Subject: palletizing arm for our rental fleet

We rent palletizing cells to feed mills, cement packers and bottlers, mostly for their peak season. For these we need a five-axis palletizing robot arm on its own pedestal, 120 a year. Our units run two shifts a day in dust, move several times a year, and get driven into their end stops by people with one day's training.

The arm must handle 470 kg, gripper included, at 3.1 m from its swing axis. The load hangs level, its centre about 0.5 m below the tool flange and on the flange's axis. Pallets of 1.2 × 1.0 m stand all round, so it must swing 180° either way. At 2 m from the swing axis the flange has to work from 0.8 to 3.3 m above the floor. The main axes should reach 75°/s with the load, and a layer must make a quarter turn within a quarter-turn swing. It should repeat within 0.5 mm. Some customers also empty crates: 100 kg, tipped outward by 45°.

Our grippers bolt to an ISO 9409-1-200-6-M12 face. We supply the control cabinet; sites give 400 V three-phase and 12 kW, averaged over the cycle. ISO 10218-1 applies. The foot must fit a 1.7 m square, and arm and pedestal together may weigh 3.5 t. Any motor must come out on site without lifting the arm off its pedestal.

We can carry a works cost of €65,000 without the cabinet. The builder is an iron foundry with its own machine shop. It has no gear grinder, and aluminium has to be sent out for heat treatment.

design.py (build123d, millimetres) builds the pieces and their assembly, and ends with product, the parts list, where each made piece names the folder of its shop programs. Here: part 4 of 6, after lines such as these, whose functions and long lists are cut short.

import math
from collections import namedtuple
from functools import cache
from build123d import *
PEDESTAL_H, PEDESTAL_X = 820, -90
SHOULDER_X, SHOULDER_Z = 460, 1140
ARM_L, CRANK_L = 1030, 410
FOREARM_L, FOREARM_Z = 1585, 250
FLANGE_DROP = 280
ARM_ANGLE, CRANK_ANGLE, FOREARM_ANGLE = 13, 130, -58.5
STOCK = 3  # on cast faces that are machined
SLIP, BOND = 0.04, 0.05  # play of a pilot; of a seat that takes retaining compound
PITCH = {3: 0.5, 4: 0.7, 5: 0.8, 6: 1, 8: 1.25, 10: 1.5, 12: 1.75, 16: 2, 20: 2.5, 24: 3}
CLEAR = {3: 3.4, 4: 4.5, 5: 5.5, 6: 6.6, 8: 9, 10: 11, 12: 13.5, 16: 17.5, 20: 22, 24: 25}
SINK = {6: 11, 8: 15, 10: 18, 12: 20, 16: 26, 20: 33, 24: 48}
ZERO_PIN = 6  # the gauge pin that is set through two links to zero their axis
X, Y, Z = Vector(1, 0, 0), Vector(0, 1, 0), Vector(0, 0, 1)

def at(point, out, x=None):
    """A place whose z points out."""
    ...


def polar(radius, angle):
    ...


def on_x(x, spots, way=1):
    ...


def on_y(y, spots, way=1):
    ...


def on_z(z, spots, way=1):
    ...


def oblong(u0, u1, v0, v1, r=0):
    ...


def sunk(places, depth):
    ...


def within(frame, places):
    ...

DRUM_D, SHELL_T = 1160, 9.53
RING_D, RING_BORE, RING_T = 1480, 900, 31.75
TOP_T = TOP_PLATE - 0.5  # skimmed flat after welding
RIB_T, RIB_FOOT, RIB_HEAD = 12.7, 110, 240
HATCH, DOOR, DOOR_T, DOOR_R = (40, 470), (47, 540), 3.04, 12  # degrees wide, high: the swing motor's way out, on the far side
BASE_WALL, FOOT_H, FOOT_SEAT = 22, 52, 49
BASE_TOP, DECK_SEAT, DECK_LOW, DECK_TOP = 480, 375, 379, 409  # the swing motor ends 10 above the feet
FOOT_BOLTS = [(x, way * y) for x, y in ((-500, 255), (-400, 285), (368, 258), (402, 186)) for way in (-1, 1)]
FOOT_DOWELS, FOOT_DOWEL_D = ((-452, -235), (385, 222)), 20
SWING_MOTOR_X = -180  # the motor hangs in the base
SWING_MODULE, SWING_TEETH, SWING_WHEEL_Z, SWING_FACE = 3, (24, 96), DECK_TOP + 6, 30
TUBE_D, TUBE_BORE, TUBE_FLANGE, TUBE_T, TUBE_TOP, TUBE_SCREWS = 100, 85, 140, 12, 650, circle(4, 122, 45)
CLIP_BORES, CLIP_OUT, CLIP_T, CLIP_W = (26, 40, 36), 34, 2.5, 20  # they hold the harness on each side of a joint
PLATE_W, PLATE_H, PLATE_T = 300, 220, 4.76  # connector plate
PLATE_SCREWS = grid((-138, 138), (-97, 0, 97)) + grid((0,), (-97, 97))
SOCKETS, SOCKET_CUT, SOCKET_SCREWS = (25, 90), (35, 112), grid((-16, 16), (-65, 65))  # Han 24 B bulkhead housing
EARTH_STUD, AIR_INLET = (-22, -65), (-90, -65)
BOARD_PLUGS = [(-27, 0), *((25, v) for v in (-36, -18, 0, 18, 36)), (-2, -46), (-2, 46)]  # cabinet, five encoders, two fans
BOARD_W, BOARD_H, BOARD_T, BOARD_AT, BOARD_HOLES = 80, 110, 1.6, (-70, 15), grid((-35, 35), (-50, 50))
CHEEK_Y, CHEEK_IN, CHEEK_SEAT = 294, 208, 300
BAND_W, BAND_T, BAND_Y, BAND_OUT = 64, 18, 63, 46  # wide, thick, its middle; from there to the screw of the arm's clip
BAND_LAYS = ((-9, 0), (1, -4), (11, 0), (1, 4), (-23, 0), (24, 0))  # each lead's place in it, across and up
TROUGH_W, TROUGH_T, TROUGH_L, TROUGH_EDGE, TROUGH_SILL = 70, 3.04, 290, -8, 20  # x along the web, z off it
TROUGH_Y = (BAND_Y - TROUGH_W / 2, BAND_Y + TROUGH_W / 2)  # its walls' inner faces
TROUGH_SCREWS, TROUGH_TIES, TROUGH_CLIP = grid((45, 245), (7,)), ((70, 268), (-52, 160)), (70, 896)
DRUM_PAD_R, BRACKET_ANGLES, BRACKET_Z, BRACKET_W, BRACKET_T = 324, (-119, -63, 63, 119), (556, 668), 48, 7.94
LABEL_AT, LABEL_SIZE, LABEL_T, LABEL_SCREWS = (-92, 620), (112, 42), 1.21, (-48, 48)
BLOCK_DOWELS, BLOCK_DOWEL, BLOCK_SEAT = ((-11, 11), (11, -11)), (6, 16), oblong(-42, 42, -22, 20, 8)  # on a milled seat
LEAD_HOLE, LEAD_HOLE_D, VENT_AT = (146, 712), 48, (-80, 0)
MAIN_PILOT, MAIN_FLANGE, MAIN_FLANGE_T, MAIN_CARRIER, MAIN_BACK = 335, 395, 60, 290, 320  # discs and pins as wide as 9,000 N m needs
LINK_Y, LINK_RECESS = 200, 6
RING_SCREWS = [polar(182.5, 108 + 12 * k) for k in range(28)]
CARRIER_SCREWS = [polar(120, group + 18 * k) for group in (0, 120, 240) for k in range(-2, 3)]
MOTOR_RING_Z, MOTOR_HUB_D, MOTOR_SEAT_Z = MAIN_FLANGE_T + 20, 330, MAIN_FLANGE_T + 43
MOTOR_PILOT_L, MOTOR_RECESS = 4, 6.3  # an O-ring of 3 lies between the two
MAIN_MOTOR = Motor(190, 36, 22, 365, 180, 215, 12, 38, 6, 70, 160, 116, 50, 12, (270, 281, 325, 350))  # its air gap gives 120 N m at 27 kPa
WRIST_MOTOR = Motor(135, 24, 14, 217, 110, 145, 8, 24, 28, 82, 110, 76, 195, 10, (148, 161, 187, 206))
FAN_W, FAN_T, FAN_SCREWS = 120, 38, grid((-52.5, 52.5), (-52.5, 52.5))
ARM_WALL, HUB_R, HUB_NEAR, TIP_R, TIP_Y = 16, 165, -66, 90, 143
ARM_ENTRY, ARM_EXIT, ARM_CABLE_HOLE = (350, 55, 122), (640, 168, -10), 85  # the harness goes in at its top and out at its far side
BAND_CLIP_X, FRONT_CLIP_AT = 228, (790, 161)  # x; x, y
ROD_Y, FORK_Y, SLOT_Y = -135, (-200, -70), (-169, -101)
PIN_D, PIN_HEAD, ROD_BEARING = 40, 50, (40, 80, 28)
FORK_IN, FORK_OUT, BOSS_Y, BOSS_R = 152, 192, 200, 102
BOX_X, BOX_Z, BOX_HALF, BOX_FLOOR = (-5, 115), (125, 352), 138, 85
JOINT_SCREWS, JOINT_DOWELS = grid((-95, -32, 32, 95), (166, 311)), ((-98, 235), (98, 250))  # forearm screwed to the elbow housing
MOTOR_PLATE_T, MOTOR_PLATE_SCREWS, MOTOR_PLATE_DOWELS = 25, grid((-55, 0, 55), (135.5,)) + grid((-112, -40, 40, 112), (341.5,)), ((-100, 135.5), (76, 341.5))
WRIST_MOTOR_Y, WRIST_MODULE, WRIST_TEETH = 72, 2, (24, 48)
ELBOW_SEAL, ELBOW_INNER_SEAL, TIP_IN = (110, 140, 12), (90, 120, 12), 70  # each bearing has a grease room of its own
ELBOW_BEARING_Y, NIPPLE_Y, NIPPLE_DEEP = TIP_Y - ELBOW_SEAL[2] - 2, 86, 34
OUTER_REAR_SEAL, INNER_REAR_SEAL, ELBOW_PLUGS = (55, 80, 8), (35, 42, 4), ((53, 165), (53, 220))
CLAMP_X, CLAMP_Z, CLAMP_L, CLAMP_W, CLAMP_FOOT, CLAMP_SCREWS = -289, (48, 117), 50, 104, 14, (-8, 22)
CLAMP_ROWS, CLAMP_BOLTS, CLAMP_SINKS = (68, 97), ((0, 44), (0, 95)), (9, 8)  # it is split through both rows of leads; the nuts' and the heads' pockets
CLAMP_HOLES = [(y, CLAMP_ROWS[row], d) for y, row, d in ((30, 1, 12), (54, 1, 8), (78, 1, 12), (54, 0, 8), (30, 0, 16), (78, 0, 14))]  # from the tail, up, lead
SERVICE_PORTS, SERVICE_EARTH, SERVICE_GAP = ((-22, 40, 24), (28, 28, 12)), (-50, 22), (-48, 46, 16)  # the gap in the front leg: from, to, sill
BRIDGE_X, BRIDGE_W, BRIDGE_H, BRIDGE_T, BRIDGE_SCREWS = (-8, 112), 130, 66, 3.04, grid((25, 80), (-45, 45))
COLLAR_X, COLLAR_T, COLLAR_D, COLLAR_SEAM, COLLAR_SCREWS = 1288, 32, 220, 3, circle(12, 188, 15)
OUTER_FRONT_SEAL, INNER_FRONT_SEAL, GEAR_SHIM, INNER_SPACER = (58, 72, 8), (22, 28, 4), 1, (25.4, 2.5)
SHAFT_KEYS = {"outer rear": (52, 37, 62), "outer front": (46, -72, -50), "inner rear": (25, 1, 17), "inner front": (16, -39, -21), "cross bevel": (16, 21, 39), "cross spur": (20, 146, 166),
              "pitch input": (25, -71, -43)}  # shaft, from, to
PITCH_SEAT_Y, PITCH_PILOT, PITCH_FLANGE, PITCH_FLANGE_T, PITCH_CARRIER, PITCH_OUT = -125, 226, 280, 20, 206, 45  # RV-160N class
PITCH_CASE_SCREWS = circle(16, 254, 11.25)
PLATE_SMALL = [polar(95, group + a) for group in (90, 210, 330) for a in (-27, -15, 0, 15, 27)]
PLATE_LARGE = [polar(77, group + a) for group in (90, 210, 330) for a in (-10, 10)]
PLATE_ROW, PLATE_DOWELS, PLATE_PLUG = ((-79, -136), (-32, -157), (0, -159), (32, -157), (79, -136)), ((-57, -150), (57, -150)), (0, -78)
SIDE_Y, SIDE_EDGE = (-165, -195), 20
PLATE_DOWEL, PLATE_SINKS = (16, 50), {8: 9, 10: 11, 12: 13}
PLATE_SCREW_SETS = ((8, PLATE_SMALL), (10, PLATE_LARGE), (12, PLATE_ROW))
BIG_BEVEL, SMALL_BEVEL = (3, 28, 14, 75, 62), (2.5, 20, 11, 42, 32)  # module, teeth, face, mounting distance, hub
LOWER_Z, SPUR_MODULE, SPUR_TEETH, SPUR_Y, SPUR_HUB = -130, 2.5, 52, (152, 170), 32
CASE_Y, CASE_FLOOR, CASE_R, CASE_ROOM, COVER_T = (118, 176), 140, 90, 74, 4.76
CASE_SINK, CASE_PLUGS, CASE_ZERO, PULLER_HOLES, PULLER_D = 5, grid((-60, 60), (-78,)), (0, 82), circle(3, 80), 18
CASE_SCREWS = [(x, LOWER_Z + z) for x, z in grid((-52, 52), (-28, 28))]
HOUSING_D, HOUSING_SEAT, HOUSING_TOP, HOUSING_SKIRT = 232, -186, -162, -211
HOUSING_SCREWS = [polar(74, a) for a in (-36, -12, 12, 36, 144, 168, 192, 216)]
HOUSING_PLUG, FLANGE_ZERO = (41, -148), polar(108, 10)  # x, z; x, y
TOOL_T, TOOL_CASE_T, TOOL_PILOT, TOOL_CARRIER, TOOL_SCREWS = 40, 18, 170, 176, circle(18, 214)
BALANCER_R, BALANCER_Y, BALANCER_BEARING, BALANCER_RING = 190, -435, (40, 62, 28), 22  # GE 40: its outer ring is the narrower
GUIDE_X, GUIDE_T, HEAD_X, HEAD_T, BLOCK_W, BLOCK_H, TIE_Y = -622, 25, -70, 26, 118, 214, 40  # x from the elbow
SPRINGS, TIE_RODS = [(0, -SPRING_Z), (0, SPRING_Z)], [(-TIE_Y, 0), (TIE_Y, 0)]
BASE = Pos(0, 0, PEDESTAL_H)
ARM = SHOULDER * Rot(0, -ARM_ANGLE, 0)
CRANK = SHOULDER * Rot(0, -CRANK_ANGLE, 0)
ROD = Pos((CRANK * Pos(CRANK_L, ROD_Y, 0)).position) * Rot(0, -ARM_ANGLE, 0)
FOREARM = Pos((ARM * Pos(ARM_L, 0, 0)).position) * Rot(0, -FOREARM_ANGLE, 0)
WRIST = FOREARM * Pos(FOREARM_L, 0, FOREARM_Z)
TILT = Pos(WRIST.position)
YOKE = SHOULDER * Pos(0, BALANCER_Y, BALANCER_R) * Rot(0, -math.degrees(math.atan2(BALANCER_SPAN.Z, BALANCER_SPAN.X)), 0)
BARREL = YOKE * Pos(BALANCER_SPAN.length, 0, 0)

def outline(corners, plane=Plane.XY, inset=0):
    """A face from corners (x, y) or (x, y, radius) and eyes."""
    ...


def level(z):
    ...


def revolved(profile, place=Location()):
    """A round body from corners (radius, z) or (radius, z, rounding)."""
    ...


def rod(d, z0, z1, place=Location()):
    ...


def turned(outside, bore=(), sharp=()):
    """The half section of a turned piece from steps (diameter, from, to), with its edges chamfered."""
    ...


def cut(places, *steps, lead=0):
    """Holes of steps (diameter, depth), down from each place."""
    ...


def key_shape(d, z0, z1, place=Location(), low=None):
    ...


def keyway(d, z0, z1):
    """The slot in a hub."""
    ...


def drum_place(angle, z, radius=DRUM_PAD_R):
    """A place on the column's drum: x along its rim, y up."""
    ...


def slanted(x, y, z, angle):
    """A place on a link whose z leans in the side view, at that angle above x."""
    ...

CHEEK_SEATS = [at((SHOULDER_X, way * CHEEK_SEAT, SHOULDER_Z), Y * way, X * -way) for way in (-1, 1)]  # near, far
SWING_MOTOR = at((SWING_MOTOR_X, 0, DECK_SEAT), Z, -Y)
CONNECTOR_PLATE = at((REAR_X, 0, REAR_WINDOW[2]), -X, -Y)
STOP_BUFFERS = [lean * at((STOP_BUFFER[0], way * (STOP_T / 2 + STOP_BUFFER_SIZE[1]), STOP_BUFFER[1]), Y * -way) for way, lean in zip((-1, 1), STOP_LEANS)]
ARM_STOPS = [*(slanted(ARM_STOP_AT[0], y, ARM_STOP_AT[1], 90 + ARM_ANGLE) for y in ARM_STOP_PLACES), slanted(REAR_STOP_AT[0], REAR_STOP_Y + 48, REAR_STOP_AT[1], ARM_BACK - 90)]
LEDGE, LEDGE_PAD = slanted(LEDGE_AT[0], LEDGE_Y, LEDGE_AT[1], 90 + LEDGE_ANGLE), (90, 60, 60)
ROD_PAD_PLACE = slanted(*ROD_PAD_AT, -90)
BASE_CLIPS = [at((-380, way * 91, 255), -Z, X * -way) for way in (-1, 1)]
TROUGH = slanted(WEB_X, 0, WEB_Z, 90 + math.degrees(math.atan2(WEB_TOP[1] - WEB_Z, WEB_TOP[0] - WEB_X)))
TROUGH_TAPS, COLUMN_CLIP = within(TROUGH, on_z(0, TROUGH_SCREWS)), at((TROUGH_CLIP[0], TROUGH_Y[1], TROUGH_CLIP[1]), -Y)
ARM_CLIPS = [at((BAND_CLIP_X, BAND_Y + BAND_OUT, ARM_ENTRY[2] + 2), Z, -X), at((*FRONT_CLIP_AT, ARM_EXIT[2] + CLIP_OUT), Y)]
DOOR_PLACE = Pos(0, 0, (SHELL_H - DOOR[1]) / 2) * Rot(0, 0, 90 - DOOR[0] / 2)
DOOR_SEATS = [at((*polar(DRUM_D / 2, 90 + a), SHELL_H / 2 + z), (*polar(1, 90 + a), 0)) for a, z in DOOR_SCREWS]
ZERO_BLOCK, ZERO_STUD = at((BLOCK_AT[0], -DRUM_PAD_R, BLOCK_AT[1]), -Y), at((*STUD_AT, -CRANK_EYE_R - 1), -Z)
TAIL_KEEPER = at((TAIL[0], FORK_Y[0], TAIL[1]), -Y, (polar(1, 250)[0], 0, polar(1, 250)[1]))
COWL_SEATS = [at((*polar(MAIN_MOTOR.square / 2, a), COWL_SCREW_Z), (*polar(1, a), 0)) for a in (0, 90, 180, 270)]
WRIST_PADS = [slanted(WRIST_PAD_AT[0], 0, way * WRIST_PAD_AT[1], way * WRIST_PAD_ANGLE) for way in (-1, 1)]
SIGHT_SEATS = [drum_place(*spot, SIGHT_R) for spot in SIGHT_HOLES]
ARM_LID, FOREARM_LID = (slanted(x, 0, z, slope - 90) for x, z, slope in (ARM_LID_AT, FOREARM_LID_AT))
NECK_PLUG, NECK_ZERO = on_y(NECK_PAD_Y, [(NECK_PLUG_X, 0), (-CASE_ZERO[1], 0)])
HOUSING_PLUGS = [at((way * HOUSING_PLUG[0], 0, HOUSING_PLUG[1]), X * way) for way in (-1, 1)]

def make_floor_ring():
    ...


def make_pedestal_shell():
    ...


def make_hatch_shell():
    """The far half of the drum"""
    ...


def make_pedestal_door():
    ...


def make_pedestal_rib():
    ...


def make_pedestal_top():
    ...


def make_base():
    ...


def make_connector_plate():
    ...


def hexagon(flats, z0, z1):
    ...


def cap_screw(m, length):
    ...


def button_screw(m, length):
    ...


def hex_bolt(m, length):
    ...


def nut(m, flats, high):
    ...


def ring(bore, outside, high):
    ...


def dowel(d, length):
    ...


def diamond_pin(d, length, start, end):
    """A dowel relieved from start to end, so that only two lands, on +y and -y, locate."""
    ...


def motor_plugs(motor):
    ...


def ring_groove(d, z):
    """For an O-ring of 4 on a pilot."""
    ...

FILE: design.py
@cache
def main_case():
    with BuildPart() as part:
        revolve(turned([(MAIN_PILOT - SLIP, -94, 0), (MAIN_FLANGE, 0, MAIN_FLANGE_T), (MAIN_BACK - SLIP, MAIN_FLANGE_T, MAIN_FLANGE_T + 10)], [(MAIN_CARRIER + 0.06, -94, MAIN_FLANGE_T + 10)]), Axis.Z)
        ring_groove(MAIN_PILOT, -14)
        ring_groove(MAIN_BACK, MAIN_FLANGE_T + 5)
        cut(on_z(MAIN_FLANGE_T, RING_SCREWS), (CLEAR[12], MAIN_FLANGE_T))
    return part.part


CARRIER_FACE = LINK_Y - LINK_RECESS - CHEEK_SEAT


@cache
def main_carrier():
    top, floor = MAIN_FLANGE_T - 7, MOTOR_SEAT_Z - 140
    with BuildPart() as part:
        revolve(turned([(MAIN_CARRIER - SLIP, CARRIER_FACE, top)], [(0, CARRIER_FACE, floor), (64, floor, floor + 19.95), (84.1, floor + 19.95, floor + 40.05), (64, floor + 40.05, top)]), Axis.Z)
        cut(on_z(top, CARRIER_SCREWS), (SINK[16], top), (CLEAR[16], top - CARRIER_FACE))
    return part.part


@cache
def main_input():
    """z from the motor's flange."""
    with BuildPart() as part:
        revolve(turned([(63.9, 18, 100), (84, 100, 120), (63.9, 120, 138)], [(MAIN_MOTOR.shaft + 0.02, 18, 72), (0, 72, 138)]), Axis.Z)
        keyway(MAIN_MOTOR.shaft, 18, 72)
    return part.part


def pitch_case():
    with BuildPart() as part:
        revolve(turned([(PITCH_PILOT - SLIP, -45, 0), (PITCH_FLANGE, 0, PITCH_FLANGE_T), (PITCH_PILOT, PITCH_FLANGE_T, 35)], [(PITCH_CARRIER + 0.06, -45, 35)]), Axis.Z)
        ring_groove(PITCH_PILOT, -12)
        cut(on_z(PITCH_FLANGE_T, PITCH_CASE_SCREWS), (SINK[10], 10), (CLEAR[10], PITCH_FLANGE_T))
    return part.part


def pitch_carrier():
    with BuildPart() as part:
        revolve(turned([(PITCH_CARRIER - SLIP, -42, PITCH_OUT)], [(44, -42, -15.05), (60.1, -15.05, 0.05), (44, 0.05, 22), (0, 22, PITCH_OUT)]), Axis.Z)
        cut(on_z(PITCH_OUT, PLATE_SMALL), (8, 20))
        cut(on_z(PITCH_OUT, PLATE_LARGE), (10, 22))
        cut(on_z(PITCH_OUT, [PLATE_PLUG]), (8, PITCH_OUT + 42))
    return part.part


def pitch_input():
    """z from the wrist's centre."""
    back = -BIG_BEVEL[3] - GEAR_SHIM
    return revolved([(0, -145), (21.95, -145), (21.95, -125), (30, -125), (30, -110), (21.95, -110), (21.95, back), (12.5 - BOND / 2, back), (12.5 - BOND / 2, -36), (0, -36)]) - key_shape(*SHAFT_KEYS["pitch input"])


def tool_case():
    """z from the housing's seat; the case turns with the tool flange."""
    low = TOOL_T - FLANGE_DROP - HOUSING_SEAT
    with BuildPart() as part:
        revolve(turned([(TOOL_PILOT - SLIP, low - 20, low), (HOUSING_D, low, low + TOOL_CASE_T), (196, low + TOOL_CASE_T, -10)], [(0, low - 20, -51), (TOOL_CARRIER + 0.06, -51, -10)]), Axis.Z)
        cut(on_z(low + TOOL_CASE_T, TOOL_SCREWS), (CLEAR[8], TOOL_CASE_T))
        cut(on_z(low + TOOL_CASE_T, [FLANGE_ZERO]), (ZERO_PIN, 10))
    return part.part


def tool_carrier():
    with BuildPart() as part:
        revolve(turned([(TOOL_CARRIER - SLIP, -50, 0)], [(40, -50, -35.05), (56.1, -35.05, -19.95), (40, -19.95, 0)]), Axis.Z)
        cut(on_z(0, HOUSING_SCREWS), (12, 24))
    return part.part


def tool_input():
    """z from the apex of its bevel gear."""
    back, r = -SMALL_BEVEL[3] - GEAR_SHIM, 8 - BOND / 2
    return revolved([(0, -106), (19.95, -106), (19.95, -91), (28, -91), (28, -76), (19.95, -76), (19.95, -56), (12, -56), (12, back), (r, back), (r, -19), (0, -19)]) - key_shape(*SHAFT_KEYS["inner front"])


@cache
def mitre_gear(module, teeth, face, mount, hub, bore):
    """A straight mitre gear below its apex, a tooth on +x."""
    r, virtual = module * teeth / 2, teeth * math.sqrt(2)
    cone = r * math.sqrt(2)
    inner, base = 1 - face / cone, cone * math.cos(math.radians(20))
    roll = lambda rho: math.tan(a := math.acos(min(base / rho, 1))) - a
    point = lambda h, t=0: Vector(r + h / math.sqrt(2), t, h / math.sqrt(2) - r)
    gap = lambda h: (cone + h) * ((math.pi / 2 + 0.1) / virtual - roll(cone) + roll(cone + h))
    heights = [module * h for h in (-1.25, -0.7, -0.3, 0.1, 0.6, 1.2)]

    def section(size):
        flanks = [[point(h, way * gap(h)) * size for h in heights] for way in (1, -1)]
        return Wire([*(Edge.make_spline(flank) for flank in flanks), *(Edge.make_line(flanks[0][k], flanks[1][k]) for k in (0, -1))])

    tip, heel = point(module), point(-1.6 * module)
    blank = [(bore / 2, heel.Z * inner), *((p.X, p.Z) for p in (heel * inner, tip * inner, tip, heel)), (hub / 2, heel.Z), (hub / 2, -mount), (bore / 2, -mount)]
    space = Solid.make_loft([section(inner - 0.06), section(1.04)], ruled=True)
    with BuildPart() as part:
        add(revolved(blank))
        add([Rot(0, 0, (k + 0.5) * 360 / teeth) * space for k in range(teeth)], mode=Mode.SUBTRACT, clean=False)
        keyway(bore, -mount, 0)
    return part.part


def bulkhead_socket():
    with BuildPart() as part:
        extrude(outline(oblong(-21.5, 21.5, -70, 70, 4)), 5, dir=Z)
        extrude(outline(oblong(-21.5, 21.5, -59, 59, 5)), 22, dir=Z)
        extrude(outline(oblong(-17, 17, -55, 55, 4)), 25, dir=-Z)
        extrude(outline(oblong(-17, 17, -55, 55, 4), level(10)), 12, dir=Z, mode=Mode.SUBTRACT)
        cut(on_z(5, SOCKET_SCREWS), (CLEAR[4], 5))
    return part.part


def service_plug():
    return revolved([(0, -28), (12, -28), (12, 0), (20, 0), (20, 26), (18, 28), (18, 48), (20, 50), (20, 74), (0, 74)])


def service_gland():
    return revolved([(12, -17), (15, -17), (15, -52), (12, -60), (8.5, -60), (8.5, -30), (12, -30)]) + (hexagon(30.5, -50, -38) - rod(28, -50, -38))


def air_union():
    return revolved([(3, -26), (6, -26), (6, 0), (10, 0), (10, 26), (3, 26)])


def female(places, m, depth):
    return [{"male": False, "d": m, "pitch": PITCH[m], "from": list(p.position), "to": list((p * Pos(0, 0, -depth)).position)} for p in places]


def male(m, z0, z1):
    return [{"male": True, "d": m, "pitch": PITCH[m], "from": [0, 0, z0], "to": [0, 0, z1]}]


# ================================================================ places
def geared(frame, point, axis, toward, turn=0):
    """A rotor's place: z along its axis, its first tooth turned from the way to its mate."""
    return frame * at(point, axis, toward) * Rot(0, 0, turn)


def way_of(frame, direction):
    return (frame * Pos(direction)).position - frame.position


def pin_pair(a, b):
    """The places of a dowel and a diamond pin, whose lands stand square to the line between the two."""
    return a, at(b.position, Plane(b).z_dir, (b.position - a.position).normalized())


def near_far(places):
    return [BASE * cheek * place for cheek in CHEEK_SEATS for place in places]


PEDESTAL = Pos(PEDESTAL_X, 0, 0)
DRUM = PEDESTAL * Pos(0, 0, RING_T)
SWING = BASE * Pos(0, 0, BASE_TOP)
PANEL = BASE * CONNECTOR_PLATE
PANEL_SOCKETS = [PANEL * Pos(-u, 0, PLATE_T) for u in SOCKETS]
BOARD = PANEL * at((-BOARD_AT[0], BOARD_AT[1], PLATE_T - 12), -Z)
SHOULDER_MOTORS = near_far([Pos(0, 0, MOTOR_SEAT_Z) * Rot(0, 180, 0)])
MAIN_MOTORS = [BASE * SWING_MOTOR, *SHOULDER_MOTORS]  # swing, crank, shoulder
MAIN_ROTORS = [geared(BASE, (SWING_MOTOR_X, 0, DECK_SEAT), Z, X, 180 / SWING_TEETH[0]), *SHOULDER_MOTORS]
CARRIERS = [CRANK * at((0, -CHEEK_SEAT, 0), -Y), ARM * at((0, CHEEK_SEAT, 0), Y)]
ROD_PINS = [CRANK * at((CRANK_L, ROD_Y, 0), Y, -X), FOREARM * TAIL_KEEPER * Pos(0, 0, FORK_Y[0] - ROD_Y)]
KEEPERS = sunk(ROD_PINS, ROD_Y - FORK_Y[1])
ROD_BEARINGS = [pin * Pos(0, 0, z) for pin in ROD_PINS for z in (-ROD_BEARING[2], 0)]
ELBOW_BEARINGS, ELBOW_SEALS, ELBOW_INNER_SEALS = ([FOREARM * at((0, way * y, 0), Y * -way) for way in (-1, 1)] for y in (ELBOW_BEARING_Y, TIP_Y, TIP_IN + ELBOW_INNER_SEAL[2]))
MOTOR_PLATE = FOREARM * at((BOX_X[0], 0, FOREARM_Z), -X, -Y)
WRIST_MOTOR_X = BOX_X[0] - MOTOR_PLATE_T
WRIST_MOTORS = [FOREARM * at((WRIST_MOTOR_X, way * WRIST_MOTOR_Y, FOREARM_Z), X) for way in (-1, 1)]  # pitch, flange
WRIST_ROTORS = [geared(FOREARM, (WRIST_MOTOR_X, way * WRIST_MOTOR_Y, FOREARM_Z), X, Y * -way, 180 / WRIST_TEETH[0]) for way in (-1, 1)]
OUTER, INNER = (geared(FOREARM, (0, 0, FOREARM_Z), X, Y * way) for way in (-1, 1))
OUTER_NOSE, INNER_NOSE = sunk([OUTER, INNER], -FOREARM_L)
PITCH_INPUT = geared(WRIST, (0, 0, 0), Y, -X, 180 / BIG_BEVEL[1])
CROSS_TURN = FOREARM_ANGLE + 180 + 180 / SMALL_BEVEL[1]  # above level
LOWER_TURN = 360 - CROSS_TURN + 180 / SPUR_TEETH
CROSS_BEVELS = [geared(TILT, (0, 0, z), -Y, X, turn) for z, turn in ((0, CROSS_TURN), (LOWER_Z, LOWER_TURN))]
CROSS_SHAFTS = [place * Rot(180, 0, 0) for place in CROSS_BEVELS]
TOOL_INPUT = geared(TILT, (0, 0, LOWER_Z), Z, Y, 270 - LOWER_TURN + 180 / SMALL_BEVEL[1])
TOOL_DRIVE, TOOL = TILT * Pos(0, 0, HOUSING_SEAT), TILT * Pos(0, 0, -FLANGE_DROP)
POSTS = [TILT * at((0, CASE_FLOOR, z), Y) * Rot(0, 0, turn) for z, turn in ((0, -FOREARM_ANGLE), (LOWER_Z, 0))]
SERVICE = FOREARM * Pos(0, 0, BOX_Z[1])
SERVICE_SEATS = [SERVICE * at((BRIDGE_X[0] + BRIDGE_T, y, z), X) for y, z, d in SERVICE_PORTS]
CLAMP = FOREARM * at((CLAMP_X, FORK_Y[1], 0), Y, -X)
CLAMP_SEATS = within(CLAMP, on_z(CLAMP_FOOT, [(0, z) for z in CLAMP_SCREWS]))
CLAMP_HEADS = within(CLAMP, on_y(CLAMP_Z[1] - CLAMP_SINKS[1], CLAMP_BOLTS))
FOREARM_PINS = pin_pair(*within(FOREARM, on_x(BOX_X[1] - 15, JOINT_DOWELS)))
MOTOR_PLATE_PINS = pin_pair(*within(FOREARM, on_x(BOX_X[0] - 12, MOTOR_PLATE_DOWELS)))
ZERO_PINS = pin_pair(*within(BASE * ZERO_BLOCK, on_z(-BLOCK_DOWEL[1] / 2, BLOCK_DOWELS)))
FOOT_PINS = pin_pair(*within(BASE, on_z(-20, FOOT_DOWELS)))
COLLAR_SEATS = within(FOREARM * at((COLLAR_X - COLLAR_T, 0, FOREARM_Z), -X), on_z(0, COLLAR_SCREWS))
JOINT_SEATS = within(FOREARM, on_x(BOX_FLOOR, JOINT_SCREWS, -1))
SMALL_SEATS, LARGE_SEATS, ROW_SEATS = (within(TILT, on_y(SIDE_Y[1] + PLATE_SINKS[m], spots, -1)) for m, spots in PLATE_SCREW_SETS)
CASE_SEATS = within(TILT, on_y(CASE_FLOOR + STOCK - CASE_SINK, CASE_SCREWS))
EARTH_SEATS = [PANEL * at((-EARTH_STUD[0], EARTH_STUD[1], 0), -Z), SERVICE * at((BRIDGE_X[0] + BRIDGE_T, *SERVICE_EARTH), X)]
GREASE_PLUGS = [*within(FOREARM, on_y(FORK_OUT - 3, ELBOW_PLUGS)), WRIST * NECK_PLUG, *within(TILT, [*HOUSING_PLUGS, *on_y(CASE_Y[0], CASE_PLUGS, -1)])]
AIR_SEATS = [PANEL * Pos(-AIR_INLET[0], AIR_INLET[1], PLATE_T), SERVICE_SEATS[1]]
HOODS = [BASE * drum_place(angle, 0) for angle in BRACKET_ANGLES[1:3]]
BALANCER_EYES = [frame * at((0, BALANCER_BEARING[2] / 2, 0), -Y) for frame in (YOKE, BARREL)]
SPRING_SEATS = within(BARREL, on_x(GUIDE_X + GUIDE_T, SPRINGS))
COVERS = [BARREL, BARREL * Rot(180, 0, 0)]
MOTOR_RING = -(MOTOR_PILOT_L + MOTOR_RECESS) / 2
CLIPS, BAND_CLIPS = [*within(BASE, BASE_CLIPS), ARM * ARM_CLIPS[1]], [BASE * COLUMN_CLIP, ARM * ARM_CLIPS[0]]
CLIP_SEATS = sunk([*CLIPS[:2], *BAND_CLIPS, CLIPS[2]], -CLIP_T)
TIE_SEATS = [*on_y(TROUGH_Y[1] + TROUGH_T, TROUGH_TIES), *on_y(TROUGH_Y[0] - TROUGH_T, TROUGH_TIES, -1)]
BALANCER_PIN = BASE * CHEEK_SEATS[0] * Pos(0, BALANCER_R, 0)
PIN_CAP, TRUNNION_END = sunk([BALANCER_PIN * Pos(0, 0, -BALANCER_Y - CHEEK_SEAT - BALANCER_BEARING[2] / 2), BALANCER_EYES[1]], -BALANCER_BEARING[2])
END_WASHERS = [MAIN_ROTORS[0] * Pos(0, 0, MAIN_MOTOR.reach + 2), TRUNNION_END]


# ================================================================ the harness
def through(body, frame, *stations):
    """Stations (point, direction) of a cable on one body."""
    return [[body, list((frame * Pos(point)).position), list(way_of(frame, Vector(way).normalized()))] for point, way in stations]


def cable(d, *parts):
    return {"d": d, "finish": "black rubber", "through": [station for part in parts for station in part]}

def terminal(place, u, v, w):
    """Where a lead leaves a socket or plug in the base, forward."""
    return through("ground", BASE, ((BASE.inverse() * place * Pos(u, v, w)).position, X))


def board_plug(k):
    return terminal(BOARD, *BOARD_PLUGS[k], BOARD_T + 6)


def laid(bore, leads, k, start=0, turn=1):
    """Where the k-th of the leads (their diameters) lies in a round bundle."""
    return polar((bore - leads[k]) / 2 - 0.3, turn * (start + 360 * (sum(leads[:k]) + leads[k] / 2) / sum(leads)))


def bundled(body, frame, leads, k, *stations):
    """The k-th lead of a bundle through stations (point, direction, the bundle's top, twist)."""
    spot = lambda point, way, top, twist: (Location(Plane(point, x_dir=Vector(way).cross(top), z_dir=-Vector(way))) * Pos(*laid(CLIP_BORES[-1], leads, k, twist))).position
    return through(body, frame, *((spot(*station), station[1]) for station in stations))


def clipped(body, clip_, leads, k, way, start=0, turn=1):
    """The k-th lead in a clip."""
    bore = CLIP_BORES[clip_]
    u, v = laid(bore, leads, k, start, turn)
    return through(body, CLIPS[clip_], ((0, CLIP_OUT + u, bore / 2 + CLIP_T + v), X * way))


def riser(way, k):
    """The k-th lead on one side of the swing motor, and up through the cable tube."""
    y, z, (u, v) = way * 122, 125 + 20 * k, polar(29, way * (15 + 30 * k))
    return (clipped("ground", way > 0, (5, 16, 12, 12, 14, 14) if way > 0 else (14, 8, 8, 8, 8, 5), k, -way, 90)
            + through("ground", BASE, ((-120, y, z), X), ((u, v, DECK_SEAT - 30), Z)) + through("column", BASE, ((u, v, TUBE_TOP + 10), Z)))


def shoulder_lead(way, shift, end):
    """Behind the trough, out through a cheek and its hood, and up to a motor."""
    x, z = LEAD_HOLE[0] + shift, LEAD_HOLE[1]
    return through("column", BASE, ((x - 70, way * 120, z + 35), (0.6, way, -0.2)), ((x, way * 262, z - 6), Y * way), ((x + 14, way * 312, z + 36), (0.5, way * 0.2, 1)),
                   ((x + 110, way * 330, z + 126), (0.9, way * 0.3, 1)), *end(x, z))


def shoulder_plug(motor, k):
    way, plug_ = 2 * motor - 1, (BASE.inverse() * SHOULDER_MOTORS[motor] * motor_plugs(MAIN_MOTOR)[k]).position
    return lambda x, z: [((x + 195, way * 410, z + 220), (0.9, way * 0.4, 1)), (plug_, Z)]


def fan_plug(way):
    """Up behind the motor, and between it and its cowl to the fan."""
    back, y, z = SHOULDER_X - MAIN_MOTOR.square / 2 - 6, CHEEK_SEAT + MOTOR_SEAT_Z, SHOULDER_Z - 30
    return lambda *_: [((back - 12, way * (y + 60), z - 150), (0, way * 0.3, 1)), ((back - 6, way * (y + 130), z - 14), (0.1, way, 0.5)), ((back, way * (y + 190), z), Y * way),
                       ((back, way * (y + MAIN_MOTOR.length), z), Y * way), ((SHOULDER_X - FAN_W / 2, way * (y + MAIN_MOTOR.length + 40), z), X)]


def banded(body, frame, lay, *stations, y=BAND_Y):
    """A lead that lies flat beside its fellows, through stations (x, z, slope)."""
    places = [slanted(x, y, z, 90 + slope) for x, z, slope in stations]
    return through(body, frame, *(((place * Pos(0, *lay)).position, way_of(place, X)) for place in places))


def shoulder_loop(lay=(0, 0), ends=(0,)):
    """A line in the flat sleeve, from the column's clip round the hub to the arm's; ends: its stations in each clip."""
    low, high = TROUGH_CLIP[1] + CLIP_OUT, ARM_CLIPS[0].position.Z + CLIP_T + BAND_T / 2
    return (banded("column", BASE, lay, *((TROUGH_CLIP[0] + x, low, 0) for x in ends), (200, 1020, 58))
            + banded("lower arm", ARM, lay, (-92, 152, 31), (20, 176, -7), *((BAND_CLIP_X + x, high, 0) for x in ends)))


def arm_lead(k):
    """Round the shoulder, through the lower arm, and from the clip on its far side in a free loop to the clamp on the tail."""
    # The loop crosses the elbow's axis beside the far journal, so it keeps its length at every angle and only bends
    across_, up, d = CLAMP_HOLES[k]
    (x0, y0, z0), (x1, y1, z1) = ARM_ENTRY, ARM_EXIT
    round_ = (4, 3, 5, 2, 1, 0)  # their order in the clips
    leads, nth = [CLAMP_HOLES[j][2] for j in round_], round_.index(k)
    return (bundled("column", BASE, leads, nth, ((-40, y0 - 8, 840), (0.2, 0, 1), -X, 0)) + shoulder_loop(BAND_LAYS[k]) + banded("lower arm", ARM, BAND_LAYS[k], (x0 - 5, z0, -42), y=y0)
            + bundled("lower arm", ARM, leads, nth, ((x0 + 150, y0, z1), X, Z, 0), ((x1, y1 - 10, z1), (1, 1.2, 0), Z, 0), ((x1 + 80, y1 + 36, z1), X, Z, 0))
            + clipped("lower arm", 2, leads, nth, 1, 90, -1) + bundled("lower arm", ARM, leads, nth, ((ARM_L, 290, 0), (1, 0, 0.8), Z, 60))
            + bundled("forearm", FOREARM, leads, nth, ((-150, 190, 70), (-0.5, -1, 0.1), Z, 120), ((-190, 60, 82), (-0.3, -1, 0), Z, 170))
            + through("forearm", FOREARM, *(((CLAMP_X + way * CLAMP_L / 2, FORK_Y[1] + across_, up), -X) for way in (1, -1))))


def wrist_plug(k, motor, plug_):
    end = (FOREARM.inverse() * WRIST_MOTORS[motor] * motor_plugs(WRIST_MOTOR)[plug_] * Pos(0, 0, -7)).position - X * 13
    y, low = FORK_Y[1] + CLAMP_HOLES[k][0], CLAMP_HOLES[k][1]
    return through("forearm", FOREARM, ((-455 + low, (2 * y + end.Y) / 3, (low + end.Z) / 2 + 6), Z), (end, X))


def service_arch(port, reach):
    y, z, d = SERVICE_PORTS[port]
    return through("forearm", FOREARM, ((-414, y, 185), Z), ((-378, y, 356), (0.7, 0, 1)), ((-245, y, BOX_Z[1] + z + 34), (1, 0, -0.15)), ((BRIDGE_X[0] + BRIDGE_T - reach, y, BOX_Z[1] + z), X))


def bonding_lead():
    """From the clamp's screw on the tail to the stud beside the service plug."""
    (y, z), start = SERVICE_EARTH, (FOREARM.inverse() * CLAMP_SEATS[1] * Pos(0, 0, 10)).position
    return through("forearm", FOREARM, (start, (-1, 0.3, 0)), ((-406, y, 185), Z), ((-366, y, 348), (0.8, 0, 1)), ((-245, y, BOX_Z[1] + z + 14), (1, 0, -0.1)), ((BRIDGE_X[0] + BRIDGE_T - 20, y, BOX_Z[1] + z), X))


def swing_plug(k):
    x, y, z = (SWING_MOTOR * motor_plugs(MAIN_MOTOR)[k] * Pos(0, 0, -7)).position
    return through("ground", BASE, ((x - 70, y, z - 105), X), ((x, y, z - 13), Z))


def harness():
    signal, power = (lambda v, socket=socket: terminal(socket, 0, v, -25) for socket in PANEL_SOCKETS)
    earth = (BASE.inverse() * PANEL * Pos(-EARTH_STUD[0], EARTH_STUD[1], -8)).position
    cabinet = (BASE.inverse() * BOARD * Pos(*BOARD_PLUGS[0], BOARD_T + 6)).position
    return [
        cable(14, power(45), swing_plug(0)),
        cable(14, power(27), riser(1, 5), shoulder_lead(-1, -6, shoulder_plug(0, 0))),
        cable(14, power(9), riser(1, 4), shoulder_lead(1, 5, shoulder_plug(1, 0))),
        cable(12, power(-9), riser(1, 3), arm_lead(0), wrist_plug(0, 0, 0)),
        cable(12, power(-27), riser(1, 2), arm_lead(2), wrist_plug(2, 1, 0)),
        cable(8, board_plug(1), swing_plug(1)),
        cable(8, board_plug(2), riser(-1, 1), shoulder_lead(-1, 8, shoulder_plug(0, 1))),
        cable(8, board_plug(3), riser(-1, 2), shoulder_lead(1, -8, shoulder_plug(1, 1))),
        cable(8, board_plug(4), riser(-1, 3), arm_lead(1), wrist_plug(1, 0, 1)),
        cable(8, board_plug(5), riser(-1, 4), arm_lead(3), wrist_plug(3, 1, 1)),
        cable(5, board_plug(6), riser(1, 0), shoulder_lead(-1, -16, fan_plug(-1))),
        cable(5, board_plug(7), riser(-1, 5), shoulder_lead(1, -16, fan_plug(1))),
        cable(16, signal(-30), riser(1, 1), arm_lead(4), service_arch(0, 28)),
        cable(14, terminal(AIR_SEATS[0], 0, 0, -26), riser(-1, 0), arm_lead(5), service_arch(1, 26)),
        cable(10, signal(30), through("ground", BASE, ((cabinet.X + 70, (cabinet.Y + SOCKETS[0]) / 2, cabinet.Z + 8), -Y), (cabinet, -X))),
        cable(8, power(-45), through("ground", BASE, ((earth.X + 75, (earth.Y + SOCKETS[1]) / 2, earth.Z), -Y), (earth, -X))),
        cable(5, bonding_lead()),
        cable(BAND_T, shoulder_loop(ends=(-CLIP_W / 2 - 2, CLIP_W / 2 + 2))),
    ]


# ================================================================ the product
SILVER, BLACK = "#d2d3d5 paint", "#161616 paint"
DUCTILE, A356, S355, DC01, C45 = "ductile iron", "aluminium A356", "structural steel S355", "steel DC01", "steel C45"
ALLOY, CASE_STEEL = "alloy steel 42CrMo4", "case-hardening steel 16MnCr5"
MAIN_SERVO = "AC servo motor 400 V 15 kW 55 N m under its fan (45 without), 120 N m peak, 3600 rpm at most, with shaft seal, 24 V brake 90 N m and absolute encoder"
WRIST_SERVO = "AC servo motor 400 V 3.5 kW 14 N m, 3500 rpm at most, with shaft seal, 24 V brake 20 N m and absolute encoder"
SWING_RATIO, MAIN_RATIO, PITCH_RATIO, FLANGE_RATIO = 55, 248, 81, 56
SWING_REDUCER = f"hollow cycloidal reducer of the RV-900C class, {SWING_RATIO}:1, 8800 N m, with main bearing for 44 kN m and seals"
MAIN_REDUCER = f"cycloidal reducer of the RV-900N class, {MAIN_RATIO}:1, 9000 N m, 22500 N m at start and stop, with main bearing and seals"
PITCH_REDUCER = f"cycloidal reducer of the RV-160N class, {PITCH_RATIO}:1, 1600 N m, with main bearing, seals and an input shaft in its own pair of bearings"
FLANGE_REDUCER = f"cycloidal reducer of the RV-125N class, {FLANGE_RATIO}:1, 1225 N m, with main bearing, seals and an input shaft in its own pair of bearings"
ELBOW_RANGE = (-90, 42)  # at its upper end the flange is 3,055 from axis 1
PITCH_BENT = 90 + FOREARM_ANGLE
ALONG, ABOVE, PULL = way_of(FOREARM, X), way_of(FOREARM, Z), way_of(YOKE, X)


def each(piece, places):
    return [place * piece for place in places]


def copies(name, first, last):
    return [f"{name}-{k}" for k in range(first, last + 1)]


def hinge(name, on, moves, place, axis=None, **more):
    """About the given axis, or else the place's z."""
    return {"name": name, "type": "hinge", "on": on, "moves": moves, "at": list(place.position), "axis": list(axis or way_of(place, Z)), **more}


def rotor(name, on, place):
    return hinge(name, on, name, place)


def couple(follows, drive, ratio, follower, driver, **more):
    return {"follows": follows, "drive": drive, "ratio": ratio, "between": [follower, driver], **more}


def joined(how, names, others):
    """Each copy to its fellow, or all to one."""
    return [[name, other, how] for name, other in zip(names, others * len(names))]


def put(names, way=None, travel=0):
    """A step of the order; the way is a direction or a place's z."""
    if way is None:
        return {"put": names}
    return {"put": names, "from": list(way_of(way, Z) if isinstance(way, Location) else way), "travel": travel}


def moved(names, *path):
    """A step whose way in has corners, from its place outward."""
    return {"put": names, "path": [list(move) for move in path]}


def one_by_one(names, ways, travel):
    return [put([name], way, travel) for name, way in zip(names, ways)]


def group(name, way, travel, *steps):
    return [{"group": name, "steps": list(steps)}, put([f"@{name}"], way, travel)]


def bearing(name, k=1):
    return [f"{name} bearing {which} ring-{k}" for which in ("inner", "outer")]


def motor(name, k):
    return [f"{name} motor {which}-{k}" for which in ("housing", "stator", "brake", "encoder", "rotor")]


def reducer(name, k=1):
    return [f"{name} reducer {which}-{k}" for which in ("case", "carrier", "input")]


def shoulder_drive(k, out):
    """The steps on one cheek, from the reducer outward."""
    nth = lambda name, count, skip=0: copies(name, (k - 1 + skip) * count + 1, (k + skip) * count)
    return [*group(f"reducer {k}", out, 160, put(reducer("Main", k)), put([f"Cheek O-ring-{k}"], -out, 110), put([f"Flange O-ring-{k}"], out, 20)),
            put(nth("Carrier screw", len(CARRIER_SCREWS)), out, 200), put([f"Motor flange-{k}"], out, 60), put(nth("Ring screw", len(RING_SCREWS)), out, 130),
            put(nth("Flange oil plug", 2), out, 30), put([f"Main motor O-ring-{k + 1}"], out, 30), put(motor("Main", k + 1), out, 90), put(nth("Main motor screw", 4, 1), out, 430),
            *one_by_one(nth("Cowl standoff", 4), within(SHOULDER_MOTORS[k - 1], COWL_SEATS), 20),
            *group(f"cowl {k}", out, 210, put([f"Motor cowl-{k}"]), put([f"Motor fan-{k}"], -out, 240), put(nth("Fan screw", 4), out, 20)),
            *one_by_one(nth("Cowl screw", 4), within(SHOULDER_MOTORS[k - 1], COWL_SEATS), 40)]


def seats(datums, size, *points, in_line=(), position=None):
    """A casting's close bores, each by a point on its skin; those that are honed in line also keep a position."""
    bore = lambda point, **more: {"at": list(point), "size": size, "ra": 1.6, **more}
    return {"general": "ISO 2768-mK", "datums": [list(p) for p in datums], "features": [*map(bore, points), *(bore(p, position=position) for p in in_line)]}


def rod_joint(k):
    out = way_of(ROD_PINS[k - 1], Z)
    return [put([f"Rod pin-{k}"], -out, 140), put([f"Pin sleeve-{k}"], out, 60), put([f"Pin keeper-{k}"], out, 20), put(copies("Keeper screw with thread lock", 3 * k - 2, 3 * k), out, 30)]


def wrist_drive(k):
    return [put([f"Wrist motor O-ring-{k}"], -ALONG, 60),
            *group(f"wrist motor {k}", -ALONG, 110, put(motor("Wrist", k)), put([f"Wrist pinion-{k}"], ALONG, 70), put([f"Pinion washer-{k}"], ALONG, 10), put([f"Pinion screw with thread lock-{k}"], ALONG, 35)),
            put(copies("Wrist motor screw", 4 * k - 3, 4 * k), -ALONG, 250)]


def cross_shaft(k):
    return [put([f"Wave washer-{k}"], Y, 110),
            *group(f"cross shaft {k}", Y, 140, put([f"Cross shaft-{k}"]), put(bearing("Cross", 2 * k - 1), -Y, 50), put(bearing("Cross", 2 * k), Y, 50), put([f"Small bevel shim-{k}"], -Y, 30),
                   *(put([f"Cross {which} key-{k}"], way_of(CROSS_SHAFTS[k - 1], X), 30) for which in ("bevel", "spur")))]


def order():
    return [
        put(["Floor ring-1"]), put(copies("Pedestal rib", 1, 4), Z, 50), *one_by_one(["Hatch shell-1", "Pedestal shell-1"], (Y, -Y), 700), put(["Pedestal top-1"], Z, 50),
        put(["Pedestal door-1"], Y, 100), *one_by_one(copies("Door screw", 1, 8), DOOR_SEATS, 30), put(["Foot dowel-1", "Foot diamond pin-1"], Z, 40),
        *group("base", Z, 100,
               put(["Base-1"]),
               *group("cable tube", -Z, 660, put(["Cable tube-1"]), put(["Tube O-ring-1"], Z, 290), *one_by_one(copies("Tube bush", 1, 2), (-Z, Z), 30)), put(copies("Tube screw", 1, 4), -Z, 380),
               put(["Small harness clip-1", "Large harness clip-1"], -Z, 280), put(copies("Clip screw", 1, 2), -Z, 280), put(["Main motor O-ring-1"], -Z, 380),
               *group("swing motor", -Z, 460, put(motor("Main", 1)), put(["Swing pinion-1"], Z, 80), put(["End washer-1"], Z, 10), put(["End screw with thread lock-1"], Z, 35)),
               put(copies("Main motor screw", 1, 4), -Z, 420),
               *group("swing reducer", Z, 270, put(reducer("Swing")), put(["Swing O-ring-1"], -Z, 70), put(["Swing wheel-1"], -Z, 40), put(copies("Swing wheel screw", 1, 6), -Z, 50)),
               put(copies("Swing case screw", 1, 24), Z, 200), put(["Base oil plug-1"], Y, 200),
               *(moved([name], way_of(place, Z) * 30, X * 150) for name, place in zip(copies("Stop buffer", 1, 2), STOP_BUFFERS)), *one_by_one(copies("Stop buffer screw", 1, 2), [-way_of(place, Z) for place in STOP_BUFFERS], 300),
               put(["Stop lever-1"], X, 130), put(["Stop pin-1"], X, 190), put(["Stop screw-1"], X, 220),
               *group("connector plate", -X, 50,
                      put(["Connector plate-1"]), put(copies("Board standoff", 1, 4), -X, 20), put(["Signal board-1"], X, 20), put(copies("Board screw", 1, 4), X, 20),
                      put(["Signal socket-1", "Power socket-1"], -X, 40), put(copies("Socket screw", 1, 8), -X, 40), put(["Earth stud-1"], X, 50), put(["Earth nut-1"], -X, 30),
                      put(["Air union-1"], -X, 50), put(["Air nut-1"], X, 30)),
               put(copies("Plate screw", 1, 8), -X, 45)),
        *(moved(names[k::2], Z * 110, Y * way * 300) for names in (copies("Foot washer", 1, 8), copies("Foot bolt", 1, 8)) for k, way in enumerate((-1, 1))),
        *group("column", Z, 200,
               put(["Column-1"]), put(["Vent plug-1"], Z, 100), *(moved([name], Y * way * 100, Z * 700) for name, way in zip(copies("Cheek grommet", 1, 2), (1, -1))),
               put(["Tube seal-1"], -Z, 130), put(["Dog dowel-1"], -X, 60), put(["Stop dog-1"], -X, 50), put(copies("Dog screw", 1, 2), -X, 190),
               put(["Zero block dowel-1", "Zero block diamond pin-1"], ZERO_BLOCK, 40), put(["Zero block-1"], ZERO_BLOCK, 40), put(copies("Zero block screw", 1, 2), ZERO_BLOCK, 40),
               put(["Zero plug-1"], -Y, 90), *one_by_one(copies("Sight plug", 1, 2), SIGHT_SEATS, 170),
               put(["Name plate-1"], drum_place(*LABEL_AT), 30), put(copies("Name plate screw", 1, 2), drum_place(*LABEL_AT), 30),
               *(put(names, drum_place(angle, 0), 50) for k, angle in enumerate(BRACKET_ANGLES, 1) for names in ([f"Lead bracket-{k}"], [f"Bracket screw-{k}"])),
               *one_by_one(["Near hood-1", "Far hood-1"], HOODS, 80), put(copies("Hood screw", 1, 2), HOODS[0], 60), put(copies("Hood screw", 3, 4), HOODS[1], 60),
               *(put(names, place, 450) for k, place in enumerate(ARM_STOPS, 1) for names in ([f"Arm buffer-{k}"], copies("Arm buffer screw", 2 * k - 1, 2 * k)))),
        put(copies("Swing carrier screw", 1, 18), Z, 800),
        *group("trough", TROUGH, 500,
               put(["Far trough side-1"]), put(["Upright flat clip-1"], -Y, 60), put(["Clip screw-3"], -Y, 80), put(["Clip nut-1"], Y, 20),
               put(copies("Trough standoff", 1, 2), -Y, 60), put(copies("Trough standoff screw", 1, 2), Y, 20), put(["Near trough side-1"], -Y, 60), put(copies("Trough standoff screw", 3, 4), -Y, 20)),
        put(copies("Trough screw", 1, 2), TROUGH, 400),
        *group("lower arm", way_of(ARM, Z), 600,
               put(["Lower arm-1"]), put(bearing("Support"), -Y, 180), put(copies("Grease nipple", 1, 2), way_of(ARM, -Z), 20),
               *(put(names, Y * way, 130) for k, way in ((1, -1), (2, 1)) for names in ([f"Elbow inner seal-{k}"], bearing("Elbow", k), [f"Elbow seal-{k}"])),
               put(["Crank buffer-1"], ARM * LEDGE, 200), put(copies("Crank buffer screw", 1, 2), ARM * LEDGE, 200),
               *(put([name], ARM * place, 100) for k, (place, clip_) in enumerate(zip(ARM_CLIPS, ("Flat clip-1", "Harness clip-1")), 1) for name in (f"Arm grommet-{k}", clip_, f"Clip screw-{k + 3}")),
               *group("crank", -Y, 150, put(["Crank-1"]), put(["Zero stud-1"], CRANK * ZERO_STUD, 80), put(["Zero stud screw-1"], CRANK * ZERO_STUD, 80))),
        *shoulder_drive(1, -Y), *shoulder_drive(2, Y), put(["Balancer pin-1"], -Y, 480),
        *group("elbow housing", way_of(ARM, X), 400,
               put(["Elbow housing-1"]), put(["Elbow buffer-1"], -ABOVE, 260), put(copies("Elbow buffer screw", 1, 2), -ABOVE, 260), put(copies("Grease plug", 1, 2), Y, 40),
               put(["Outer rear seal-1"], ALONG, 40), put(bearing("Outer rear"), ALONG, 30)),
        *group("near journal", -Y, 150, put(["Near journal-1"]), put(["Elbow shim-1"], Y, 60)), put(copies("Journal screw", 1, 12), -Y, 270), put(["Elbow tie rod-1"], Y, 390), put(["Elbow spacer-1"], Y, 320),
        *group("far journal", Y, 160, put(["Far journal-1"]), put(["Elbow shim-2"], -Y, 60)), put(copies("Journal screw", 13, 24), Y, 50),
        put(["Tie washer-1"], Y, 50), put(["Tie nut-1"], Y, 50), put(["Elbow cap-1"], Y, 30),
        *group("rod", way_of(CRANK, X), 250,
               put(["Rod-1"]), *(put(bearing("Rod", k), -Y, 100) for k in (2, 1, 3, 4)),
               put(["Rod buffer-1"], ROD * ROD_PAD_PLACE, 100), put(copies("Rod buffer screw", 1, 2), ROD * ROD_PAD_PLACE, 100)),
        *rod_joint(1), *rod_joint(2),
        put(["Far weight-1"], way_of(ROD, Z), 300), put(["Near weight-1"], -Y, 100), put(copies("Weight screw", 1, 2), Y, 280),
        put(["Forearm dowel-1", "Forearm diamond pin-1"], ALONG, 40), put(["Forearm-1"], ALONG, 60), put(copies("Forearm screw", 1, 8), -ALONG, 190),
        *group("drive shafts", ALONG, 1560,
               put(["Outer tube-1"]), put(["Outer rear end-1"], -ALONG, 50), put(["Outer front end-1"], ALONG, 50), put(["Pinion sleeve-1"], -ALONG, 1500),
               put(["Outer front seal-1"], ALONG, 70), put(["Outer bevel shim-1"], ALONG, 60), put(bearing("Outer front"), ALONG, 60), put(["Outer bevel key-1"], -Y, 50),
               *group("inner shaft", -ALONG, 1560, put(["Inner tube-1"]), put(["Inner rear end-1"], -ALONG, 50), put(["Inner front end-1"], ALONG, 50)),
               put(["Inner rear seal-1"], -ALONG, 70), *(put(names, ALONG, 150) for names in (["Inner front seal-1"], bearing("Inner thrust"), ["Inner spacer-1"])),
               put(bearing("Inner front"), ALONG, 60), put(["Bevel shim-1"], ALONG, 50), put(["Inner bevel key-1"], Y, 60), put(["Outer bevel gear-1"], ALONG, 70), put(["Small bevel gear-1"], ALONG, 40), put(["Inner wheel key-1"], Y, 60)),
        put(copies("Sleeve screw", 1, 4), ALONG, 320), put(["Collar pin-1"], ALONG, 320),
        moved(["Outer wheel key-1"], Y * -15, ALONG * -100), put(["Outer wheel-1"], -ALONG, 100), put(["Inner wheel-1"], -ALONG, 60),
        put(["Motor plate dowel-1", "Motor plate diamond pin-1"], -ALONG, 40), put(bearing("Inner rear"), -ALONG, 40),
        moved(["Motor plate-1"], ALONG * -20, ABOVE * 260), put(copies("Motor plate screw", 1, 7), -ALONG, 55),
        *wrist_drive(1), *wrist_drive(2),
        *group("wrist", ALONG, 320,
               put(["Wrist body-1"]), put(["Grease plug-3"], Y, 100), *one_by_one(copies("Wrist buffer", 1, 2), within(WRIST, WRIST_PADS), 100),
               put(copies("Wrist buffer screw", 1, 2), WRIST * WRIST_PADS[0], 100), put(copies("Wrist buffer screw", 3, 4), WRIST * WRIST_PADS[1], 100),
               *cross_shaft(1), put(["Small bevel gear-2"], -Y, 180),
               *group("pitch reducer", -Y, 110, put(reducer("Pitch")), put(["Pitch O-ring-1"], Y, 90), put(["Pitch bevel shim-1"], Y, 50),
                      put(["Pitch bevel key-1"], way_of(PITCH_INPUT, X), 20), put(["Pitch bevel gear-1"], Y, 50)), put(copies("Pitch case screw", 1, 16), -Y, 60),
               *group("flange housing", -Z, 200,
                      put(["Flange housing-1"]), *one_by_one(copies("Grease plug", 4, 5), HOUSING_PLUGS, 100), *cross_shaft(2), moved(["Small bevel gear-3"], Y * -28, Z * -120),
                      *group("flange reducer", -Z, 80, put(reducer("Flange")), put(["Small bevel shim-3"], Z, 40), put(["Flange bevel key-1"], way_of(TOOL_INPUT, X), 20),
                             put(["Small bevel gear-4"], Z, 40), put(["Tool flange-1"], -Z, 40), put(copies("Tool flange screw", 1, 18), Z, 120)),
                      put(copies("Housing screw", 1, 8), Z, 130)),
               put(["Side plate-1"], -Y, 40), put(copies("Side plate dowel", 1, 2), -Y, 70),
               put([*copies("Small carrier screw", 1, 15), *copies("Large carrier screw", 1, 6), *copies("Side plate screw", 1, 5), "Wrist oil plug-1"], -Y, 70),
               *group("gear case", Y, 80, put(["Gear case-1"]), put(copies("Grease plug", 6, 7), -Y, 30)), put(["Gear case seal-1"], Y, 80),
               put(bearing("Pitch"), Y, 70), put(copies("Gear case washer", 1, 4), Y, 80), put(copies("Gear case screw", 1, 4), Y, 80), put(copies("Bearing retainer", 1, 2), Y, 50), put(copies("Retainer screw", 1, 6), Y, 60),
               *one_by_one(copies("Wrist spur", 1, 2), (Y, Y), 50), put(["Gear cover-1"], Y, 20), put(copies("Gear cover screw", 1, 8), Y, 25)),
        *(moved([name for name, (u, v) in zip(copies(piece, 1, 12), COLLAR_SCREWS) if u * way > 0], ALONG * -65, Y * way * 200) for piece in ("Collar washer", "Collar screw") for way in (-1, 1)),
        put(["Arm lid-1"], ARM * ARM_LID, 30), put(copies("Arm lid screw", 1, 6), ARM * ARM_LID, 30),
        put(["Forearm lid-1"], FOREARM * FOREARM_LID, 30), put(copies("Forearm lid screw", 1, 4), FOREARM * FOREARM_LID, 30),
        put(["Harness clamp-1"], Y, 300), put(copies("Clamp washer", 1, 2), Y, 320), put(copies("Clamp screw with thread lock", 1, 2), Y, 330),
        *one_by_one(["Clamp bar-1", "Clamp cap-1"], (ABOVE, ABOVE), 60), put(copies("Clamp nut", 1, 2), -ABOVE, 12), put(copies("Clamp cap washer", 1, 2), ABOVE, 30), put(copies("Clamp cap screw", 1, 2), ABOVE, 80),
        put(["Service bracket-1"], ABOVE, 40), put(copies("Service screw", 1, 4), ABOVE, 90),
        moved(["Service plug-1"], ALONG * 35, ABOVE * 70), put(["Service nut-1"], -ALONG, 50), put(["Service gland-1"], -ALONG, 50),
        moved(["Air union-2"], ALONG * 35, ABOVE * 70), put(["Air nut-2"], -ALONG, 50), moved(["Earth stud-2"], ALONG * 25, Y * -60), put(["Earth nut-2"], -ALONG, 50),
        *group("balancer", -Y, 500,
               put(["Guide block-1"]), put(copies("Rod bush", 1, 2), PULL, 40), put(copies("Rod wiper", 1, 2), -PULL, 20),
               *group("yoke", -PULL, 360, put(["Yoke-1"]), put(copies("Spring rod", 1, 2), PULL, 60), put(copies("Cross pin", 1, 2), -Y, 60)),
               put(copies("Inner spring", 1, 2), PULL, 340), put(copies("Outer spring", 1, 2), PULL, 340), put(copies("Spring mandrel", 1, 2), PULL, 340),
               put(copies("Piston", 1, 2), PULL, 20), put(copies("Piston screw with thread lock", 1, 2), PULL, 60),
               put(copies("Spring tube", 1, 2), PULL, 520), put(copies("Spring liner", 1, 2), PULL, 520), put(["Cross head-1"], PULL, 30), put(copies("Barrel tie rod", 1, 2), -PULL, 600), put(copies("Barrel nut", 1, 2), -PULL, 40),
               put(copies("Grease nipple", 3, 4), -Y, 50), put(bearing("Balancer", 1), -Y, 100), put(bearing("Balancer", 2), -Y, 100), put(["Cover mouth-1"], -PULL, 300),
               *one_by_one(copies("Balancer cover", 1, 2), (-Y, Y), 80), *one_by_one(copies("Cover screw", 1, 8), [way_of(cover, Z * way) for cover in COVERS for way in (-1, 1, -1, 1)], 20),
               put(copies("Mouth screw", 1, 2), -Y, 20), put(copies("Mouth screw", 3, 4), Y, 20)),
        put(["Pin cap-1", "End washer-2"], -Y, 430), put([*copies("Cap screw with thread lock", 1, 2), "End screw with thread lock-2"], -Y, 430), put(copies("Jack plug", 1, 2), PULL, 30),
    ]


if __name__ == "__main__":
    assembly = Compound(children=[
        PEDESTAL * make_floor_ring(),  # Floor ring-1
        *each(make_pedestal_rib(), [PEDESTAL * Rot(0, 0, a) * at((DRUM_D / 2 - SHELL_T - 0.1, -RIB_T / 2, RING_T), Y, -X) for a in (45, 135, 225, 315)]),  # Pedestal rib
        DRUM * Rot(0, 0, 180) * make_pedestal_shell(),  # Pedestal shell-1
        DRUM * make_hatch_shell(),  # Hatch shell-1
        DRUM * DOOR_PLACE * make_pedestal_door(),  # Pedestal door-1
        *each(button_screw(8, 12), within(DRUM, sunk(DOOR_SEATS, -DOOR_T))),  # Door screw
        PEDESTAL * Pos(0, 0, PEDESTAL_H - TOP_T) * make_pedestal_top(),  # Pedestal top-1
        FOOT_PINS[0] * dowel(FOOT_DOWEL_D, 40),  # Foot dowel-1
        FOOT_PINS[1] * diamond_pin(FOOT_DOWEL_D, 40, 19, 40),  # Foot diamond pin-1
        BASE * make_base(),  # Base-1
        *each(ring(25, 44, 4), within(BASE, on_z(FOOT_SEAT, FOOT_BOLTS))),  # Foot washer
        *each(hex_bolt(24, 90), within(BASE, on_z(FOOT_SEAT + 4, FOOT_BOLTS))),  # Foot bolt
        PANEL * make_connector_plate(),  # Connector plate-1
        *each(button_screw(6, 12), within(PANEL, on_z(PLATE_T, PLATE_SCREWS))),  # Plate screw
        PANEL_SOCKETS[0] * bulkhead_socket(),  # Signal socket-1
        PANEL_SOCKETS[1] * bulkhead_socket(),  # Power socket-1
        *each(cap_screw(4, 10), [screw for socket in PANEL_SOCKETS for screw in within(socket, on_z(5, SOCKET_SCREWS))]),  # Socket screw
        *each(cap_screw(8, 20), EARTH_SEATS),  # Earth stud
        *each(nut(8, 13, 6.8), [place * at((0, 0, -t), -Z) for place, t in zip(EARTH_SEATS, (PLATE_T, BRIDGE_T))]),  # Earth nut
